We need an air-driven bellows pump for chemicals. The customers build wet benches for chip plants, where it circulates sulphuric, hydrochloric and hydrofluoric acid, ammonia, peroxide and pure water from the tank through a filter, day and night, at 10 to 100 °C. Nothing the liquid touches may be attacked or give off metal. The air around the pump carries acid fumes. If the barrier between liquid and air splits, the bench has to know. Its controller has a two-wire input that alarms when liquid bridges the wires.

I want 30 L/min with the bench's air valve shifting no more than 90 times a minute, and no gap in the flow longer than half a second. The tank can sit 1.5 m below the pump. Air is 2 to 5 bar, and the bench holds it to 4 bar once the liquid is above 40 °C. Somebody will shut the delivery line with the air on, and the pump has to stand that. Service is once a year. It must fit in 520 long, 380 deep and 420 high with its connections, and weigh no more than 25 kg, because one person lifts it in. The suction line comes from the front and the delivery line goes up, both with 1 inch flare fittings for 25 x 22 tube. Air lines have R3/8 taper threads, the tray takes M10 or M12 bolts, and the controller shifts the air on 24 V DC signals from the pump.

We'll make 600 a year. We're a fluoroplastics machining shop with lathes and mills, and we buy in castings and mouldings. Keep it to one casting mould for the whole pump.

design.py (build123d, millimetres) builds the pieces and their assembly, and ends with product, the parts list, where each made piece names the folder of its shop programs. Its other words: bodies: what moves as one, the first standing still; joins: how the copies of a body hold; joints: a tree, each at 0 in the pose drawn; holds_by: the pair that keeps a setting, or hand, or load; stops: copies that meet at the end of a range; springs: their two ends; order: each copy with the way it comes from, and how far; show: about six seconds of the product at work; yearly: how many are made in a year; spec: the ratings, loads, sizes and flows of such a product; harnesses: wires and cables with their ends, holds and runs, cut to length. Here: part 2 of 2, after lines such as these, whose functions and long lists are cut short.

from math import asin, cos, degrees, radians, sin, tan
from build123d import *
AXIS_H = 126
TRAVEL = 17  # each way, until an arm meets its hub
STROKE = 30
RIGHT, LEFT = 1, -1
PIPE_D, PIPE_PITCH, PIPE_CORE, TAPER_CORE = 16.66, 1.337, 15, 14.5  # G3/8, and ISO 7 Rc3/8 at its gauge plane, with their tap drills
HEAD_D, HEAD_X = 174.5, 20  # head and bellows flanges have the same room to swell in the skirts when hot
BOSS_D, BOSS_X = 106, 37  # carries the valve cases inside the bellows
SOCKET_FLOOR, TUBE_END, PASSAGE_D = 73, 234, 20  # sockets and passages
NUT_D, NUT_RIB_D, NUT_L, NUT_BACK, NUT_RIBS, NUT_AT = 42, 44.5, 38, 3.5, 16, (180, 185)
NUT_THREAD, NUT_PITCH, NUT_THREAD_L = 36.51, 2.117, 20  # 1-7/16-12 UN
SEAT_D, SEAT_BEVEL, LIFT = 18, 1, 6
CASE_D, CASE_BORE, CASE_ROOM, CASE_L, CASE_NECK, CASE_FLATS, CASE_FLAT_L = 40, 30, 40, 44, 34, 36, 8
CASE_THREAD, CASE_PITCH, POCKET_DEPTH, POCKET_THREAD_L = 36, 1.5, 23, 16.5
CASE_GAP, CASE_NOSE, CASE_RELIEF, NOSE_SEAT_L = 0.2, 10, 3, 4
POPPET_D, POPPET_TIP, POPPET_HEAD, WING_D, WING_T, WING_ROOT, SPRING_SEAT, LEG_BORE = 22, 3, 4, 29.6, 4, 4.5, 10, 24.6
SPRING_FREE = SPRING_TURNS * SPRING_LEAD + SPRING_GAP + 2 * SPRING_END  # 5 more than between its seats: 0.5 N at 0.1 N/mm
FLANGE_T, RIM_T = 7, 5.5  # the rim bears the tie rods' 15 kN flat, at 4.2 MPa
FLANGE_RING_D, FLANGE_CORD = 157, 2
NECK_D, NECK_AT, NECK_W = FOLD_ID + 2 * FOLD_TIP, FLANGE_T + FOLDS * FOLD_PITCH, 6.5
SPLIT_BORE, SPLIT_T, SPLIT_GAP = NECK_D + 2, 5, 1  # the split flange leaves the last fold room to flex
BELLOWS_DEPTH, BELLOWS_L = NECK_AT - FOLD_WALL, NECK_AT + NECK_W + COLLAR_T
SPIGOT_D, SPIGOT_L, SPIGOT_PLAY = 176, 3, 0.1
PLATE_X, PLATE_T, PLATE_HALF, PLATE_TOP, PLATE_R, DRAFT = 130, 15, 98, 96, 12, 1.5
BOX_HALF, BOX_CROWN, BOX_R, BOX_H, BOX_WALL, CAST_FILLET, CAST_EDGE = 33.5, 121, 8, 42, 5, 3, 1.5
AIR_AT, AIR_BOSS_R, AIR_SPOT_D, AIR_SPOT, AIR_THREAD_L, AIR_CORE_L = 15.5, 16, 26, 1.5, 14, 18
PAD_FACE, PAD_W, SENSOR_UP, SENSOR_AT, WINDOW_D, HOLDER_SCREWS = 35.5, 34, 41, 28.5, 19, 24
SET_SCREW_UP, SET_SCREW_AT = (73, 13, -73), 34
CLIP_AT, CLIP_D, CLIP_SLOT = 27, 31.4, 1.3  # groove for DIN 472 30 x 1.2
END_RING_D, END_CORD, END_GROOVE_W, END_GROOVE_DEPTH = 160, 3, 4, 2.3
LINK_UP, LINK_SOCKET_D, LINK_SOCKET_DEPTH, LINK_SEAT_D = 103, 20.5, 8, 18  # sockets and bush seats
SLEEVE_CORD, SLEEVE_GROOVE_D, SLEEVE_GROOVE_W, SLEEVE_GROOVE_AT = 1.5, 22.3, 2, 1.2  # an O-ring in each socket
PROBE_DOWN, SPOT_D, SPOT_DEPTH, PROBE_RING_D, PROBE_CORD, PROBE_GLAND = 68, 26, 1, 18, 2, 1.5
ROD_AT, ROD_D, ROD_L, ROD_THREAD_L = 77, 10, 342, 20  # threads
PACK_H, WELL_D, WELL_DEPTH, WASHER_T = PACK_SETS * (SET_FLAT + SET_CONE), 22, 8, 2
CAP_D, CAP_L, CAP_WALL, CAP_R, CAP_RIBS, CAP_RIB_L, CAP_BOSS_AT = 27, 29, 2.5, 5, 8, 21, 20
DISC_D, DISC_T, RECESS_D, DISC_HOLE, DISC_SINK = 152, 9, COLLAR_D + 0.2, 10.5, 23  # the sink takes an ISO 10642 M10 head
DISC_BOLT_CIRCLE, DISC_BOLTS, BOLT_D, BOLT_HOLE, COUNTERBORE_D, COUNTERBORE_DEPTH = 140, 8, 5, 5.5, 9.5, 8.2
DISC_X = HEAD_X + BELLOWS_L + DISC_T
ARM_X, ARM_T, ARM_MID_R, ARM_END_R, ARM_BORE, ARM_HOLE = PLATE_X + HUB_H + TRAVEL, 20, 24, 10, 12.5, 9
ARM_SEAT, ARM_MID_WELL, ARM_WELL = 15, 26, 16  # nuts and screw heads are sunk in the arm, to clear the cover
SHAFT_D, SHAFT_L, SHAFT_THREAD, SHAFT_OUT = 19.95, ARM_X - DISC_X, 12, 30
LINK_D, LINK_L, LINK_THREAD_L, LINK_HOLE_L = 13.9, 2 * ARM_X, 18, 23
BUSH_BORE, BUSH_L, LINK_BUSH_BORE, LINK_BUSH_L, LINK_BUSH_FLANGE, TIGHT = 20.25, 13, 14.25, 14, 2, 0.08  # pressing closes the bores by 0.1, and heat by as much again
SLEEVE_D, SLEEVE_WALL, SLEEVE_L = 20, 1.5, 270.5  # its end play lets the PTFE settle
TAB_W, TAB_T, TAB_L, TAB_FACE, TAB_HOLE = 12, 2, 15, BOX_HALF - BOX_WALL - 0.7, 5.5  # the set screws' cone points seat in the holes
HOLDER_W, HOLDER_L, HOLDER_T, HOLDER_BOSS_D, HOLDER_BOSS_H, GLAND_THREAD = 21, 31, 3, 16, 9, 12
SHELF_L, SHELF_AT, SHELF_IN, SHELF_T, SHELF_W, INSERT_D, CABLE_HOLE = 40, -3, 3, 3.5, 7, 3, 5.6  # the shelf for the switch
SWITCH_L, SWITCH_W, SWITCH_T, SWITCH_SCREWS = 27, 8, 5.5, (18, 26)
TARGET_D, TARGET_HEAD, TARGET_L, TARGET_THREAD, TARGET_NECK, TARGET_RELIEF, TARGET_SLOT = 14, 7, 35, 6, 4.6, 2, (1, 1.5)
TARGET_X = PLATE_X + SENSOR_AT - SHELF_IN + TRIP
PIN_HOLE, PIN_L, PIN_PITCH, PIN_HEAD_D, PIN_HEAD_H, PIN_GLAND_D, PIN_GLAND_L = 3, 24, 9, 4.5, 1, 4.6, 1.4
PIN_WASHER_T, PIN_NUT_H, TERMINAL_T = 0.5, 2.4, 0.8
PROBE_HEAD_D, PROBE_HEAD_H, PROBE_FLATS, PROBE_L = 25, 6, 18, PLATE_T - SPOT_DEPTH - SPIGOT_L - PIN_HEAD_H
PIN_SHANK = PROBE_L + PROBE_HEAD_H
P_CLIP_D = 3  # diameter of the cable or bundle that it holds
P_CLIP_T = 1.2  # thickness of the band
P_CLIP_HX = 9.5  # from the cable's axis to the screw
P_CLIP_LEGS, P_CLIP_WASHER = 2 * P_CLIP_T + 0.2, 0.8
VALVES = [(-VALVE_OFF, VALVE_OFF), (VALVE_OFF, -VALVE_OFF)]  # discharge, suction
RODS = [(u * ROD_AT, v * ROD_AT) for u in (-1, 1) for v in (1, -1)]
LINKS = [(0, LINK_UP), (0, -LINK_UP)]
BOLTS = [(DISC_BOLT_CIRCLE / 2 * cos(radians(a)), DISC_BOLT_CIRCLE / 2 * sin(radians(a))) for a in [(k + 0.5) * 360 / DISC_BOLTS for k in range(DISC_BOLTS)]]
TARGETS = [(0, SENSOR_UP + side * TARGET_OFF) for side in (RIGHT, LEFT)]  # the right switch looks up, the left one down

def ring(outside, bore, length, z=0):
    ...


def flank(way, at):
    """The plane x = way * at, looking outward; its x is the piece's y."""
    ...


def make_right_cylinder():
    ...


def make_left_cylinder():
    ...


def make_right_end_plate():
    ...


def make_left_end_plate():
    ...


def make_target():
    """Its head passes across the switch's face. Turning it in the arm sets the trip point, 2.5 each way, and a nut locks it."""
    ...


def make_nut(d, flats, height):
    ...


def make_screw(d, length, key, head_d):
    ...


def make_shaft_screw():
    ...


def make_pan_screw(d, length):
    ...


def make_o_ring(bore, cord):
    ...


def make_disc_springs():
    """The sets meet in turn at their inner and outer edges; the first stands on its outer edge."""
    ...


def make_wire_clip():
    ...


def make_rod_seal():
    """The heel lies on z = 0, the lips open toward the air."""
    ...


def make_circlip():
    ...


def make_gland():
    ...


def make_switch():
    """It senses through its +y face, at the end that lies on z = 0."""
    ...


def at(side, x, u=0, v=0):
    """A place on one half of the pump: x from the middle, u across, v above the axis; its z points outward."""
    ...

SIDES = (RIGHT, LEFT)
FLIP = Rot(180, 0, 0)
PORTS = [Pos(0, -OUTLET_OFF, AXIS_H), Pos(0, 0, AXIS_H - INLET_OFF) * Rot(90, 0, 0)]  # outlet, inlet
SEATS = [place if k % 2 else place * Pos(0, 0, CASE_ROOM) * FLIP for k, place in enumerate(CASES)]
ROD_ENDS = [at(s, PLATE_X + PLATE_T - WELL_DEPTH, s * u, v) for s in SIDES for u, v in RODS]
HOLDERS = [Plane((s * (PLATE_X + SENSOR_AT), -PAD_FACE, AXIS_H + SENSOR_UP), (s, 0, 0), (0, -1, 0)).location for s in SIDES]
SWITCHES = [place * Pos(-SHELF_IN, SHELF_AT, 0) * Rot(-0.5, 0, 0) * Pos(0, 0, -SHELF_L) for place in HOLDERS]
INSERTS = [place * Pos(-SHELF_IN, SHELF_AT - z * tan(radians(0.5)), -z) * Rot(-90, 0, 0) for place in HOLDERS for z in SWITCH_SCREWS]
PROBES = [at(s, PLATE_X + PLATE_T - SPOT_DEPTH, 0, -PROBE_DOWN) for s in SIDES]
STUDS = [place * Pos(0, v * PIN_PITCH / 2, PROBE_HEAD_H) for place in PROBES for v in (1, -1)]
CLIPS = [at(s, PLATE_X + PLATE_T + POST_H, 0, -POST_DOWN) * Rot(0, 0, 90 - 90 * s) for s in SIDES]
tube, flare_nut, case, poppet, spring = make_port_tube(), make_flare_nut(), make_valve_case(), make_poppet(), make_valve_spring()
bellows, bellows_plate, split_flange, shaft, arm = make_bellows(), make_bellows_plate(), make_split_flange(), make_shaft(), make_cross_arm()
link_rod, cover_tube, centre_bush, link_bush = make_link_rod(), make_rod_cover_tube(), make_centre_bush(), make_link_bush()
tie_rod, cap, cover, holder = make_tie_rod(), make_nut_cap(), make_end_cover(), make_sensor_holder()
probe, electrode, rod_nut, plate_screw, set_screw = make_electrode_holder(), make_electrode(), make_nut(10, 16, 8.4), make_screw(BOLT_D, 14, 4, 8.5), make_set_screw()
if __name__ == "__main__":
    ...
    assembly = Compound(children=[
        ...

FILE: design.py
        *[place * Pos(0, 0, CASE_ROOM - SPRING_FREE) * spring for place in SEATS],  # Valve spring
        *[at(s, HEAD_X) * bellows for s in SIDES],  # Bellows
        *[at(s, HEAD_X + (RIM_T + FLANGE_T) / 2) * make_o_ring(FLANGE_RING_D, FLANGE_CORD) for s in SIDES],  # Flange seal
        *[at(s, DISC_X) * bellows_plate for s in SIDES],  # Bellows plate
        *[at(s, HEAD_X + NECK_AT + NECK_W - SPLIT_T) * Rot(0, 0, a) * split_flange for s in SIDES for a in (0, 180)],  # Split flange
        *[at(s, DISC_X - COUNTERBORE_DEPTH, *p) * ring(8.8, 5.1, 1.6) for s in SIDES for p in BOLTS],  # Plate washer
        *[at(s, DISC_X - COUNTERBORE_DEPTH + 1.6, *p) * plate_screw for s in SIDES for p in BOLTS],  # Plate screw
        *[at(s, DISC_X) * shaft for s in SIDES],  # Shaft
        *[at(s, DISC_X - DISC_T + (DISC_SINK - 22.4) / 2) * FLIP * make_shaft_screw() for s in SIDES],  # Shaft screw
        at(RIGHT, 0) * make_right_cylinder(),  # Right cylinder-1
        at(LEFT, 0) * make_left_cylinder(),  # Left cylinder-1
        at(RIGHT, PLATE_X) * make_right_end_plate(),  # Right end plate-1
        at(LEFT, PLATE_X) * make_left_end_plate(),  # Left end plate-1
        *[at(s, PLATE_X + SPIGOT_L + END_GROOVE_DEPTH / 2) * make_o_ring(END_RING_D, END_CORD) for s in SIDES],  # Cylinder seal
        *[at(s, PLATE_X + CLIP_AT - BUSH_L) * make_rod_seal() for s in SIDES],  # Rod seal
        *[at(s, PLATE_X + CLIP_AT - BUSH_L) * centre_bush for s in SIDES],  # Centre bush
        *[at(s, PLATE_X + CLIP_AT) * make_circlip() for s in SIDES],  # Circlip
        *[at(s, PLATE_X + LINK_SOCKET_DEPTH - LINK_BUSH_FLANGE, *p) * link_bush for s in SIDES for p in LINKS],  # Link bush
        *[at(RIGHT, 0, *p) * cover_tube for p in LINKS],  # Rod cover tube
        *[at(s, PLATE_X + SLEEVE_GROOVE_AT + SLEEVE_GROOVE_W / 2, *p) * make_o_ring(SLEEVE_D, SLEEVE_CORD) for s in SIDES for p in LINKS],  # Cover tube seal
        *[at(RIGHT, 0, *p) * tie_rod for p in RODS],  # Tie rod
        *[place * ring(20, 10.5, WASHER_T) for place in ROD_ENDS],  # Tie washer
        *[place * Pos(0, 0, WASHER_T) * make_disc_springs() for place in ROD_ENDS],  # Disc spring pack
        *[place * Pos(0, 0, WASHER_T + PACK_H) * rod_nut for place in ROD_ENDS],  # Tie nut
        *[place * Pos(0, 0, WELL_DEPTH) * cap for place in ROD_ENDS],  # Nut cap
        *[at(RIGHT, 0, *p) * link_rod for p in LINKS],  # Link rod
        *[at(s, ARM_X) * arm for s in SIDES],  # Cross arm
        *[at(s, ARM_X + ARM_SEAT) * ring(21.1, 12.2, 2.5) for s in SIDES],  # Shaft washer
        *[at(s, ARM_X + ARM_SEAT + 2.5) * make_nut(12, 18, 10.8) for s in SIDES],  # Shaft nut
        *[at(s, ARM_X + ARM_SEAT, *p) * ring(14.8, 8.1, 2) for s in SIDES for p in LINKS],  # Link washer
        *[at(s, ARM_X + ARM_SEAT + 2, *p) * make_screw(8, 30, 6, 13) for s in SIDES for p in LINKS],  # Link screw
        *[at(s, TARGET_X, *p) * make_target() for s, p in zip(SIDES, TARGETS)],  # Target
        *[at(s, ARM_X + ARM_SEAT, *p) * make_nut(TARGET_THREAD, 10, 5.2) for s, p in zip(SIDES, TARGETS)],  # Target nut
        *[place * probe for place in PROBES],  # Electrode holder
        *[place * Pos(0, 0, -PIN_SHANK) * electrode for place in STUDS],  # Electrode
        *[place * Pos(0, 0, -PROBE_GLAND / 2) * make_o_ring(PROBE_RING_D, PROBE_CORD) for place in PROBES],  # Probe seal
        *[place * Pos(0, 0, -PIN_GLAND_L / 2) * make_o_ring(PIN_HOLE, 1) for place in STUDS],  # Electrode seal
        *[place * ring(7, 3.2, PIN_WASHER_T) for place in STUDS],  # Electrode washer
        *[place * Pos(0, 0, PIN_WASHER_T) * make_nut(PIN_HOLE, 5.5, PIN_NUT_H) for place in STUDS],  # Electrode nut
        *[place * Pos(0, 0, PIN_WASHER_T + PIN_NUT_H + TERMINAL_T) * make_nut(PIN_HOLE, 5.5, PIN_NUT_H) for place in STUDS],  # Terminal nut
        *[place * Pos(-P_CLIP_HX, 0) * make_wire_clip() for place in CLIPS],  # Wire clip
        *[place * Pos(0, 0, P_CLIP_LEGS) * ring(9, 4.3, P_CLIP_WASHER) for place in CLIPS],  # Clip washer
        *[place * Pos(0, 0, P_CLIP_LEGS + P_CLIP_WASHER) * make_pan_screw(4, 10) for place in CLIPS],  # Clip screw
        *[place * holder for place in HOLDERS],  # Sensor holder
        *[place * ring(INSERT_D, 2, 3, -3) for place in INSERTS],  # Switch insert
        *[place * make_switch() for place in SWITCHES],  # Proximity switch
        *[place * Pos(0, 0, SWITCH_T - 3) * make_pan_screw(2, 5) for place in INSERTS],  # Switch screw
        *[place * Pos(0, v * HOLDER_SCREWS / 2, HOLDER_T) * make_screw(3, 10, 2.5, 5.5) for place in HOLDERS for v in (1, -1)],  # Holder screw
        *[place * Pos(0, 0, HOLDER_BOSS_H) * ring(16, GLAND_THREAD, 1) for place in HOLDERS],  # Gland washer
        *[place * Pos(0, 0, HOLDER_BOSS_H) * make_gland() for place in HOLDERS],  # Cable gland
        *[at(s, PLATE_X + BOX_H) * cover for s in SIDES],  # End cover
        *[at(s, PLATE_X + SET_SCREW_AT, 0, up) * flank(s * way, TAB_FACE + 0.05).location * set_screw for way in (-1, 1) for s in SIDES for up in SET_SCREW_UP],  # Cover screw
    ])


def made(name, material, finish, **more):
    return {name: {"folder": name.lower().replace(" ", "_"), "material": material, "finish": finish, **more}}


def bought(name, sold_as, material, finish, **more):
    return {name: {"bought": sold_as, "material": material, "finish": finish, **more}}


def thread(male, d, pitch, start, end):
    return {"male": male, "d": d, "pitch": pitch, "from": list(start), "to": list(end)}


def copies(name, *numbers):
    return [f"{name}-{n}" for n in numbers]


def point(place, z=0):
    return [round(c, 2) for c in (place * Pos(0, 0, z)).position]


def put(names, way, travel):
    return {"put": names, "from": way, "travel": travel}


STEEL, BRIGHT, WHITE, GREY, COATED = "stainless steel 304", "stainless steel", "#f1f3ee plastic", "#b4b4ba plastic", "#2e2f2b paint"  # the paint is resin-bonded PTFE, cured under 200 C
PLATES, CYLINDERS = ["Right end plate-1", "Left end plate-1"], ["Right cylinder-1", "Left cylinder-1"]
VALVE_NAMES = ["right discharge", "right suction", "left discharge", "left suction"]
NUT_NAMES = ["outlet nut", "inlet nut"]
NUT_REACH = [(109.8, 205.9), (90, 205.9)]  # from the rod cover tube, or the cylinders, to the flare
CAP_THREAD = thread(False, ROD_D, 1.5, (0, 0, CAP_BOSS_AT), (0, 0, CAP_L - CAP_WALL))
FLARE_THREAD = thread(False, NUT_THREAD, NUT_PITCH, (0, 0, NUT_L), (0, 0, NUT_L - NUT_THREAD_L))
HOLDER_THREAD = thread(False, GLAND_THREAD, 1.5, (0, 0, HOLDER_BOSS_H), (0, 0, 1.5))
PROBE_SEAT = thread(False, PIPE_D, PIPE_PITCH, (0, -PROBE_DOWN, PLATE_T - SPOT_DEPTH), (0, -PROBE_DOWN, SPIGOT_L))


def port_steps(n, out):
    """The straight tube is welded into the head, takes its nut, and is then hot flared."""
    return [put([f"Port tube-{n}"], out, 30), put([f"Flare nut-{n}"], out, 60)]


def wet_end_steps(n, s):
    out, a, b, bolts = [s, 0, 0], 2 * n - 1, 2 * n, range(DISC_BOLTS * (n - 1) + 1, DISC_BOLTS * n + 1)
    return [
        {"group": f"discharge valve {n}", "steps": [{"put": [f"Valve case-{a}"]}, put([f"Poppet-{a}"], [-s, 0, 0], 45), put([f"Valve spring-{a}"], [-s, 0, 0], 30)]},
        put([f"@discharge valve {n}"], out, 20),
        {"group": f"suction valve {n}", "steps": [{"put": [f"Valve case-{b}"]}, put([f"Valve spring-{b}"], [-s, 0, 0], 40), put([f"Poppet-{b}"], [-s, 0, 0], 35)]},
        put([f"@suction valve {n}"], out, 45),
        {"group": f"shaft {n}", "steps": [{"put": [f"Bellows plate-{n}"]}, put([f"Shaft screw-{n}"], [-s, 0, 0], 35), put([f"Shaft-{n}"], out, 20)]},
        {"group": f"bellows {n}", "steps": [
            {"put": [f"Bellows-{n}"]}, put([f"Split flange-{a}"], [0, 0, -1], 90), put([f"Split flange-{b}"], [0, 0, 1], 90),
            put([f"@shaft {n}"], out, 20), put(copies("Plate washer", *bolts), out, 20), put(copies("Plate screw", *bolts), out, 25)]},
        put([f"@bellows {n}"], out, 50),
        {"group": f"cylinder {n}", "steps": [{"put": [CYLINDERS[n - 1]]}, put([f"Flange seal-{n}"], [-s, 0, 0], 45)]},
        put([f"@cylinder {n}"], out, 220),
    ]


def end_plate_steps(n, s):
    out, pair = [s, 0, 0], (2 * n - 1, 2 * n)
    return [
        {"group": f"leak probe {n}", "steps": [
            {"put": [f"Electrode holder-{n}"]}, put(copies("Electrode", *pair), [-s, 0, 0], 30),
            *[put(copies(f"Electrode {name}", *pair), out, 15) for name in ("seal", "washer", "nut")]]},
        {"group": f"end plate {n}", "steps": [
            {"put": [PLATES[n - 1]]}, put([f"Rod seal-{n}"], out, 45), put([f"Centre bush-{n}"], out, 40), put([f"Circlip-{n}"], out, 25),
            put(copies("Link bush", *pair), [-s, 0, 0], 25), put([f"Cylinder seal-{n}"], [-s, 0, 0], 10),
            put(copies("Cover tube seal", *pair), [-s, 0, 0], 10), put([f"Probe seal-{n}"], out, 40), put([f"@leak probe {n}"], out, 45)]},
        put([f"@end plate {n}"], out, 90),
    ]


def tie_steps(n, s):
    ends = range(4 * n - 3, 4 * n + 1)
    return [put(copies(name, *ends), [s, 0, 0], 40) for name in ("Tie washer", "Disc spring pack", "Tie nut")]


def arm_box_steps(n, s):
    out, front, pair = [s, 0, 0], [0, -1, 0], (2 * n - 1, 2 * n)
    return [
        {"group": f"holder {n}", "steps": [{"put": [f"Sensor holder-{n}"]}, put(copies("Switch insert", *pair), [0, 0, s], 10)]},
        {"group": f"sensor {n}", "steps": [
            {"put": [f"Proximity switch-{n}"]}, put([f"@holder {n}"], front, 50), put(copies("Switch screw", *pair), [0, 0, s], 20),
            put([f"Gland washer-{n}", f"Cable gland-{n}"], front, 15)]},
        put([f"@sensor {n}"], front, 110), put(copies("Holder screw", *pair), front, 20),
        put([f"Wire clip-{n}"], out, 35), put([f"Clip washer-{n}"], out, 35), put([f"Clip screw-{n}", *copies("Terminal nut", *pair)], out, 35),
        {"group": f"arm {n}", "steps": [{"put": [f"Cross arm-{n}"]}, put([f"Target-{n}"], [-s, 0, 0], 35)]},
        put([f"@arm {n}"], out, 45), put([f"Shaft washer-{n}", *copies("Link washer", *pair)], out, 20), put([f"Shaft nut-{n}", *copies("Link screw", *pair)], out, 30),
        put([f"Target nut-{n}"], out, 20),
    ]


def cover_steps(n, s):
    screws = range(3 * n - 2, 3 * n + 1)
    return [put([f"End cover-{n}"], [s, 0, 0], 60), put(copies("Cover screw", *screws), [0, -1, 0], 20), put(copies("Cover screw", *[k + 6 for k in screws]), [0, 1, 0], 20),
            put(copies("Nut cap", *range(4 * n - 3, 4 * n + 1)), [s, 0, 0], 35)]


def both(steps):
    return steps(1, RIGHT) + steps(2, LEFT)


# The leak wires pass the hub near the floor, and reach the switch's cable on the side that the shelf leaves open.
WIRE_WAYS = {RIGHT: [(149, -23, 155), (149, -23, 164), (153, -26, 170)], LEFT: [(-152, -22, 150), (-157, -25.5, 162)]}

DRAPES = {
    RIGHT: {"signal": [(156, -90, 166), (143, -104, 163), (92, -120, 144), (40, -128, 133), (-5, -126, 131), (-45, -110, 107), (-98, -101, 116), (-129, -104, 140), (-120, -106, 173), (-65, -86, 211),
                       (-46, -25, 237), (-28, 0, 243), (11, 25, 238), (35, 55, 222), (45, 90, 205), (50, 104, 170)],
            "white": [(153, -88, 170), (147, -102, 191), (143, -101, 217), (132, -87, 226), (101, -60, 229), (78, -25, 241), (73, 2, 242), (66, 40, 222), (62, 86, 210), (62, 102, 180)],
            "black": [(154, -88, 167), (146, -102, 175), (129, -102, 199), (119, -82, 213), (94, -55, 225), (80, -8, 242), (76, 10, 241), (70, 40, 232), (64, 60, 266), (58, 72, 235), (56, 102, 190)]},
    LEFT: {"signal": [(-157, -88, 167), (-144, -116, 155), (-118, -123, 150), (-57, -112, 168), (-15, -97, 192), (-12, -75, 216), (-31, -20, 246), (-39, 5, 247), (-43, 35, 233), (-45, 88, 208), (-45, 104, 170)],
           "white": [(-156, -86, 172), (-150, -100, 197), (-144, -101, 214), (-140, -88, 225), (-149, -55, 229), (-149, -41, 243), (-147, -24, 250), (-128, -10, 252), (-121, 25, 238), (-118, 86, 210), (-118, 102, 180)],
           "black": [(-158, -87, 171), (-152, -102, 197), (-145, -103, 214), (-138, -88, 225), (-151, -55, 227), (-151, -41, 242), (-149, -22, 250), (-128, -6, 252), (-124, 25, 236), (-123, 86, 210), (-123, 102, 180)]},
}


def drape(way, step=10):
    """Points along a smooth curve, all but its end."""
    curve = Spline(*way)
    count = round(curve.length / step)
    return [[round(c, 1) for c in curve @ (k / count)] for k in range(count)]


def sensor_leads(n, s):
    front, x, z = [0, -1, 0], s * (PLATE_X + SENSOR_AT), AXIS_H + SENSOR_UP
    fitted, clip = f"Holder screw-{2 * n}", point(CLIPS[n - 1] * Pos(-P_CLIP_HX, 0), P_CLIP_T + P_CLIP_D / 2)
    tips = [point(stud, PIN_WASHER_T + PIN_NUT_H) for stud in STUDS[2 * n - 2:2 * n]]
    return {
        "name": f"Sensors {n}", "after": f"Proximity switch-{n}",
        "ends": {"switch": {"on": f"Proximity switch-{n}", "by": "lead", "at": point(HOLDERS[n - 1] * Pos(-1, 0), SWITCH_L - SHELF_L), "out": front},
                 **{f"pin{k}": {"on": f"Electrode-{2 * n - 2 + k}", "by": "ring M3", "at": tip, "out": front, "row": [s, 0, 0], "after": fitted} for k, tip in enumerate(tips, 1)},
                 **{name: {"by": "open", "at": way[-1], "out": list(-(Spline(*way) % 1))} for name, way in DRAPES[s].items()}},
        "holds": {"gland": {"by": f"Cable gland-{n}", "at": point(HOLDERS[n - 1], HOLDER_BOSS_H + 15), "along": front},
                  "fork": {"at": [x, 4 - PAD_FACE, z], "along": front},
                  "clip": {"by": f"Wire clip-{n}", "at": clip, "along": [0, 0, 1], "after": f"Wire clip-{n}"}},
        "runs": [["switch", 8, "fork"], ["fork", 28, "gland"], ["pin1", 30, "clip"], ["pin2", 40, "clip"],
                 {"via": ["clip", 0, [clip[0], -25, AXIS_H], *WIRE_WAYS[s], "fork"], "dressed": True},
                 *[{"via": ["gland", 0, *drape(way), name], "dressed": True} for name, way in DRAPES[s].items()]],
        "wires": [[f"LEAK{n}A", "pin1.1", "white.1", "AWG24 white", 0.01], [f"LEAK{n}B", "pin2.1", "black.1", "AWG24 black", 0.01]],
        "cables": [{"kind": "3x0.14 cable", "d": 3.2, "from": "switch", "to": "signal",
                    "cores": [["+24V", "1", "1", "brown", 0.02], [f"END{n}", "2", "2", "black", 0.2], ["0V", "3", "3", "blue", 0.2]]}],
    }


def pump_stroke(way, seconds):
    """The frame moves toward `way`: that bellows fills and the other delivers."""
    lifts = (0, LIFT, LIFT, 0) if way == RIGHT else (LIFT, 0, 0, LIFT)
    return [{"move": dict(zip(VALVE_NAMES, lifts)), "seconds": 0.2}, {"move": {"stroke": way * STROKE / 2}, "seconds": seconds}]


product = {
    "name": "Air-driven double-bellows chemical pump",
    "yearly": 600,
    "pieces": {
        **made("Head", "PFA", WHITE, threads=[thread(False, CASE_THREAD, CASE_PITCH, (*p, s * BOSS_X), (*p, s * (BOSS_X - POCKET_THREAD_L))) for s in SIDES for p in VALVES]),  # PFA, so that the tubes weld to it
        **made("Port tube", "PFA", "clear", set=True),
        **made("Flare nut", "PFA", "#dfe3dc plastic", threads=[FLARE_THREAD]),
        **made("Valve case", "PTFE", WHITE, threads=[thread(True, CASE_THREAD, CASE_PITCH, (0, 0, CASE_NOSE), (0, 0, POCKET_DEPTH - CASE_RELIEF))]),
        **made("Poppet", "PTFE", WHITE),
        **made("Valve spring", "PFA", WHITE),  # drawn as moulded, and so into the poppet by its preload
        **made("Bellows", "PTFE", WHITE),
        **made("Bellows plate", STEEL, BRIGHT),
        **made("Split flange", STEEL, BRIGHT),
        **made("Shaft", "stainless steel 316", BRIGHT, threads=[thread(True, SHAFT_THREAD, 1.75, (0, 0, SHAFT_L + ARM_SEAT - 2), (0, 0, SHAFT_L + SHAFT_OUT))]),
        **made("Right cylinder", "aluminium 6063-T6", COATED),
        **made("Left cylinder", "aluminium 6063-T6", COATED),
        **made("Right end plate", "aluminium A356", COATED, threads=[PROBE_SEAT]),
        **made("Left end plate", "aluminium A356", COATED, threads=[PROBE_SEAT]),
        **made("Centre bush", "PTFE", "black plastic"),  # the bushes run dry, and are of the bearing grade with 25% carbon
        **made("Link bush", "PTFE", "black plastic"),
        **made("Rod cover tube", STEEL, COATED),
        **made("Tie rod", STEEL, "polished stainless steel", threads=[thread(True, ROD_D, 1.5, (0, 0, s * ROD_L / 2), (0, 0, s * (ROD_L / 2 - ROD_THREAD_L))) for s in SIDES]),
        **made("Nut cap", "PP", GREY, threads=[CAP_THREAD]),
        **made("Link rod", STEEL, BRIGHT),
        **made("Cross arm", "stainless steel 430", BRIGHT, threads=[thread(False, TARGET_THREAD, 1, (*p, 0), (*p, ARM_SEAT)) for p in TARGETS]),
        **made("Target", "stainless steel 430", BRIGHT, threads=[thread(True, TARGET_THREAD, 1, (0, 0, TARGET_HEAD + TARGET_RELIEF), (0, 0, TARGET_L))]),  # ferritic, for the switch
        **made("Electrode holder", "PVDF", WHITE, threads=[thread(True, PIPE_D, PIPE_PITCH, (0, 0, -2), (0, 0, -PROBE_L))]),
        **made("Electrode", "stainless steel 316", BRIGHT, threads=[thread(True, PIN_HOLE, 0.5, (0, 0, PIN_SHANK), (0, 0, PIN_L))]),
        **made("Sensor holder", "PVC", GREY),
        **made("End cover", "PP", GREY),
        **bought("Flange seal", f"ORING {FLANGE_RING_D}x{FLANGE_CORD}", "rubber FKM", "black rubber"),
        **bought("Cylinder seal", f"ORING {END_RING_D}x{END_CORD}", "rubber FKM", "black rubber"),
        **bought("Cover tube seal", f"ORING {SLEEVE_D}x{SLEEVE_CORD}", "rubber FKM", "black rubber"),
        **bought("Probe seal", f"ORING {PROBE_RING_D}x{PROBE_CORD}", "rubber FKM", "black rubber"),
        **bought("Electrode seal", f"ORING {PIN_HOLE}x1", "rubber FKM", "black rubber"),
        **bought("Rod seal", "pneumatic rod seal 20 x 30 x 7, FKM u-cup", "rubber FKM", "black rubber", grams=4),
        **bought("Circlip", "bore circlip DIN 472 30 x 1.2, groove 31.4 x 1.3", "stainless spring steel 301", BRIGHT, grams=2, flexible=True),
        **bought("Disc spring pack", "disc springs DIN 2093 A20, stainless, five nested threes in series, 3750 N at 1.5 mm", "stainless spring steel 301", BRIGHT, grams=30),
        **bought("Tie washer", "ISO7089 M10", STEEL, BRIGHT),
        **bought("Electrode washer", "ISO7089 M3", STEEL, BRIGHT),
        **bought("Plate washer", "spring lock washer M5, DIN 7980, square section, 5.1 x 8.8 x 1.6", STEEL, BRIGHT, grams=0.4),
        **bought("Link washer", "spring lock washer M8, DIN 127 B, 8.1 x 14.8 x 2", STEEL, BRIGHT, grams=1.8),
        **bought("Shaft washer", "spring lock washer M12, DIN 127 B, 12.2 x 21.1 x 2.5", STEEL, BRIGHT, grams=4.4),
        **bought("Plate screw", "ISO4762 M5x14", STEEL, BRIGHT),
        **bought("Shaft screw", "ISO10642 M10x25", STEEL, BRIGHT),
        **bought("Link screw", "ISO4762 M8x30", STEEL, BRIGHT),
        **bought("Switch screw", "ISO7045 M2x5", STEEL, BRIGHT),
        **bought("Switch insert", "INSERT M2x3", "brass C360", "brass"),
        **bought("Holder screw", "ISO4762 M3x10", "PEEK", "#b9a273 plastic"),
        **bought("Cover screw", "cone point set screw ISO 4027 M6 x 8", "PVC", GREY, grams=0.3, threads=[thread(True, 6, 1, (0, 0, 6), (0, 0, 0.25))]),
        **bought("Tie nut", "ISO4032 M10", STEEL, BRIGHT),
        **bought("Shaft nut", "ISO4032 M12", STEEL, BRIGHT),
        **bought("Target nut", "ISO4032 M6", STEEL, BRIGHT),
        **bought("Electrode nut", "ISO4032 M3", STEEL, BRIGHT),
        **bought("Terminal nut", "ISO4032 M3", STEEL, BRIGHT),
        **bought("Clip screw", "ISO7045 M4x10", STEEL, BRIGHT),
        **bought("Clip washer", "ISO7089 M4", STEEL, BRIGHT),
        **bought("Wire clip", "nylon P-clip 3 mm, 10 wide, M4, black", "PA6", "black plastic", grams=0.5, flexible=True),
        **bought("Proximity switch", "flat inductive proximity switch 27 x 8 x 5.5, 3 mm, NPN 10-30 V 200 mA, IP67, with lead", "PBT-GF30", "black plastic", grams=5),
        **bought("Cable gland", "nylon cable gland M12 x 1.5 with sealing ring, IP68", "PA6", "#e6e8e0 plastic", grams=4, threads=[thread(True, GLAND_THREAD, 1.5, (0, 0, 1), (0, 0, -7))]),
        **bought("Gland washer", "nylon cable gland M12 x 1.5 with sealing ring, IP68", "rubber EPDM", "black rubber", grams=0.2),
    },
    "bodies": {
        "housing": ["Head-1"],
        "moving frame": [*[c for name in ("Bellows plate", "Shaft", "Shaft screw", "Link rod", "Cross arm", "Shaft washer", "Shaft nut", "Target", "Target nut") for c in copies(name, 1, 2)],
                         *[c for name in ("Split flange", "Link washer", "Link screw") for c in copies(name, 1, 2, 3, 4)],
                         *[c for name in ("Plate washer", "Plate screw") for c in copies(name, *range(1, 2 * DISC_BOLTS + 1))]],
        **{f"{name} poppet": [f"Poppet-{k}"] for k, name in enumerate(VALVE_NAMES, 1)},
        **{name: [f"Flare nut-{n}"] for n, name in enumerate(NUT_NAMES, 1)},
    },
    "joins": [
        *[[f"Port tube-{n}", "Head-1", "weld"] for n in (1, 2)],  # fusion welded with PFA rod; the bead is left off
        *[[f"Bellows-{n}", "Head-1", "press"] for n in (1, 2)],  # the tongue in its groove
        *[[f"Centre bush-{n}", PLATES[n - 1], "press"] for n in (1, 2)],
        *[[f"Link bush-{k + 1}", PLATES[k // 2], "press"] for k in range(4)],
        *[[f"Electrode-{k + 1}", f"Electrode holder-{k // 2 + 1}", "press"] for k in range(4)],
        *[[f"Switch insert-{k + 1}", f"Sensor holder-{k // 2 + 1}", "press"] for k in range(4)],  # knurled, and melted in
    ],
    "joints": [
        {"name": "stroke", "type": "slide", "on": "housing", "moves": "moving frame", "at": [PLATE_X + CLIP_AT - BUSH_L / 2, 0, AXIS_H], "axis": [1, 0, 0], "range": [-TRAVEL, TRAVEL], "holds_by": "load"},
        *[{"name": name, "type": "slide", "on": "housing", "moves": f"{name} poppet", "at": point(seat, SPRING_SEAT), "axis": list(seat.z_axis.direction), "range": [0, LIFT], "holds_by": "load"}
          for name, seat in zip(VALVE_NAMES, SEATS)],
        *[{"name": name, "type": "turn-slide", "on": "housing", "moves": name, "at": point(PORTS[k], NUT_AT[k]), "axis": list(PORTS[k].z_axis.direction),
           "range": {"slide": [z - NUT_AT[k] for z in NUT_REACH[k]]}, "holds_by": [f"Flare nut-{k + 1}", f"Port tube-{k + 1}"]} for k, name in enumerate(NUT_NAMES)],  # its nibs are tight on the tube
    ],
    "stops": [
        *[{"joint": "stroke", "at": -s * TRAVEL, "between": [f"Cross arm-{n}", PLATES[n - 1]]} for n, s in enumerate(SIDES, 1)],
        *[{"joint": name, "at": 0 if k % 2 else LIFT, "between": [f"Poppet-{k}", f"Valve case-{k}"]} for k, name in enumerate(VALVE_NAMES, 1)],
        *[{"joint": name, "at": LIFT if k % 2 else 0, "between": [f"Poppet-{k}", "Head-1"]} for k, name in enumerate(VALVE_NAMES, 1)],
        {"joint": "outlet nut.slide", "at": NUT_REACH[0][0] - NUT_AT[0], "between": ["Flare nut-1", "Rod cover tube-1"]},
    ],
    "springs": [  # a bellows is clamped at flange and collar and is slack at mid stroke: it flexes as a spring does, but returns nothing
        *[{"copy": f"Bellows-{n}", "from": ["housing", point(at(s, HEAD_X))], "to": ["moving frame", point(at(s, HEAD_X + BELLOWS_L))]} for n, s in enumerate(SIDES, 1)],
        *[{"copy": f"Valve spring-{k + 1}", "from": ["housing", point(seat, CASE_ROOM)], "to": [f"{VALVE_NAMES[k]} poppet", point(seat, SPRING_SEAT)]} for k, seat in enumerate(SEATS)],
    ],
    "order": [
        {"put": ["Head-1"]},
        *port_steps(1, [0, 0, 1]),
        *port_steps(2, [0, -1, 0]),
        *both(wet_end_steps),
        *end_plate_steps(1, RIGHT),
        put(copies("Rod cover tube", 1, 2), [-1, 0, 0], 280),
        *end_plate_steps(2, LEFT),
        put(copies("Link rod", 1, 2), [1, 0, 0], LINK_L),  # they line the plates up; the nuts are tightened with the feet on a flat table
        put(copies("Tie rod", 1, 2, 3, 4), [1, 0, 0], ROD_L),
        *both(tie_steps),
        *both(arm_box_steps),
        *both(cover_steps),
    ],
    "harnesses": [sensor_leads(1, RIGHT), sensor_leads(2, LEFT)],
    "spec": {
        "bar": 5, "range_c": [10, 100], "volts": 24, "grams": 21900, "meets": ["H2SO4", "HCl", "HF", "NH4OH", "H2O2"],  # 5 bar of air with liquid to 40 C, 4 bar to 100 C
        "wetted": ["Head-1", *copies("Port tube", 1, 2), *copies("Bellows", 1, 2), *[c for name in ("Valve case", "Poppet", "Valve spring") for c in copies(name, 1, 2, 3, 4)]],
        "mates": [*[[PLATES[k], "Rc3/8", [s * (PLATE_X + AIR_AT), AIR_SPOT - PLATE_HALF, AXIS_H], [0, -1, 0]] for k, s in enumerate(SIDES)],
                  *[[f"Port tube-{k + 1}", "1 inch flare", point(place, TUBE_END), list(place.z_axis.direction)] for k, place in enumerate(PORTS)]],
        "work": [{"drive": "stroke", "by": "fluid", "out": "stroke", "travel": 2 * TRAVEL}],
        "loads": [*[{"in": name, "bar": 5} for name in CYLINDERS], {"in": "Port tube-1", "bar": 4.5}, {"joint": "stroke", "newtons": 6900}],  # the last: stalled on a stop at 5 bar
        "flows": [{"of": "acid", "bar": 4.5, "in": point(PORTS[1], TUBE_END - 5), "out": point(PORTS[0], TUBE_END - 5),
                   "open": dict.fromkeys(names, LIFT), "shut": dict.fromkeys(names, 0)} for names in (VALVE_NAMES[:2], VALVE_NAMES[2:])],  # a side's two valves open in turn, not together
    },
    "show": [*pump_stroke(RIGHT, 0.6), *pump_stroke(LEFT, 1.1), *pump_stroke(RIGHT, 1.1), *pump_stroke(LEFT, 1.1), *pump_stroke(RIGHT, 1.1)],
}
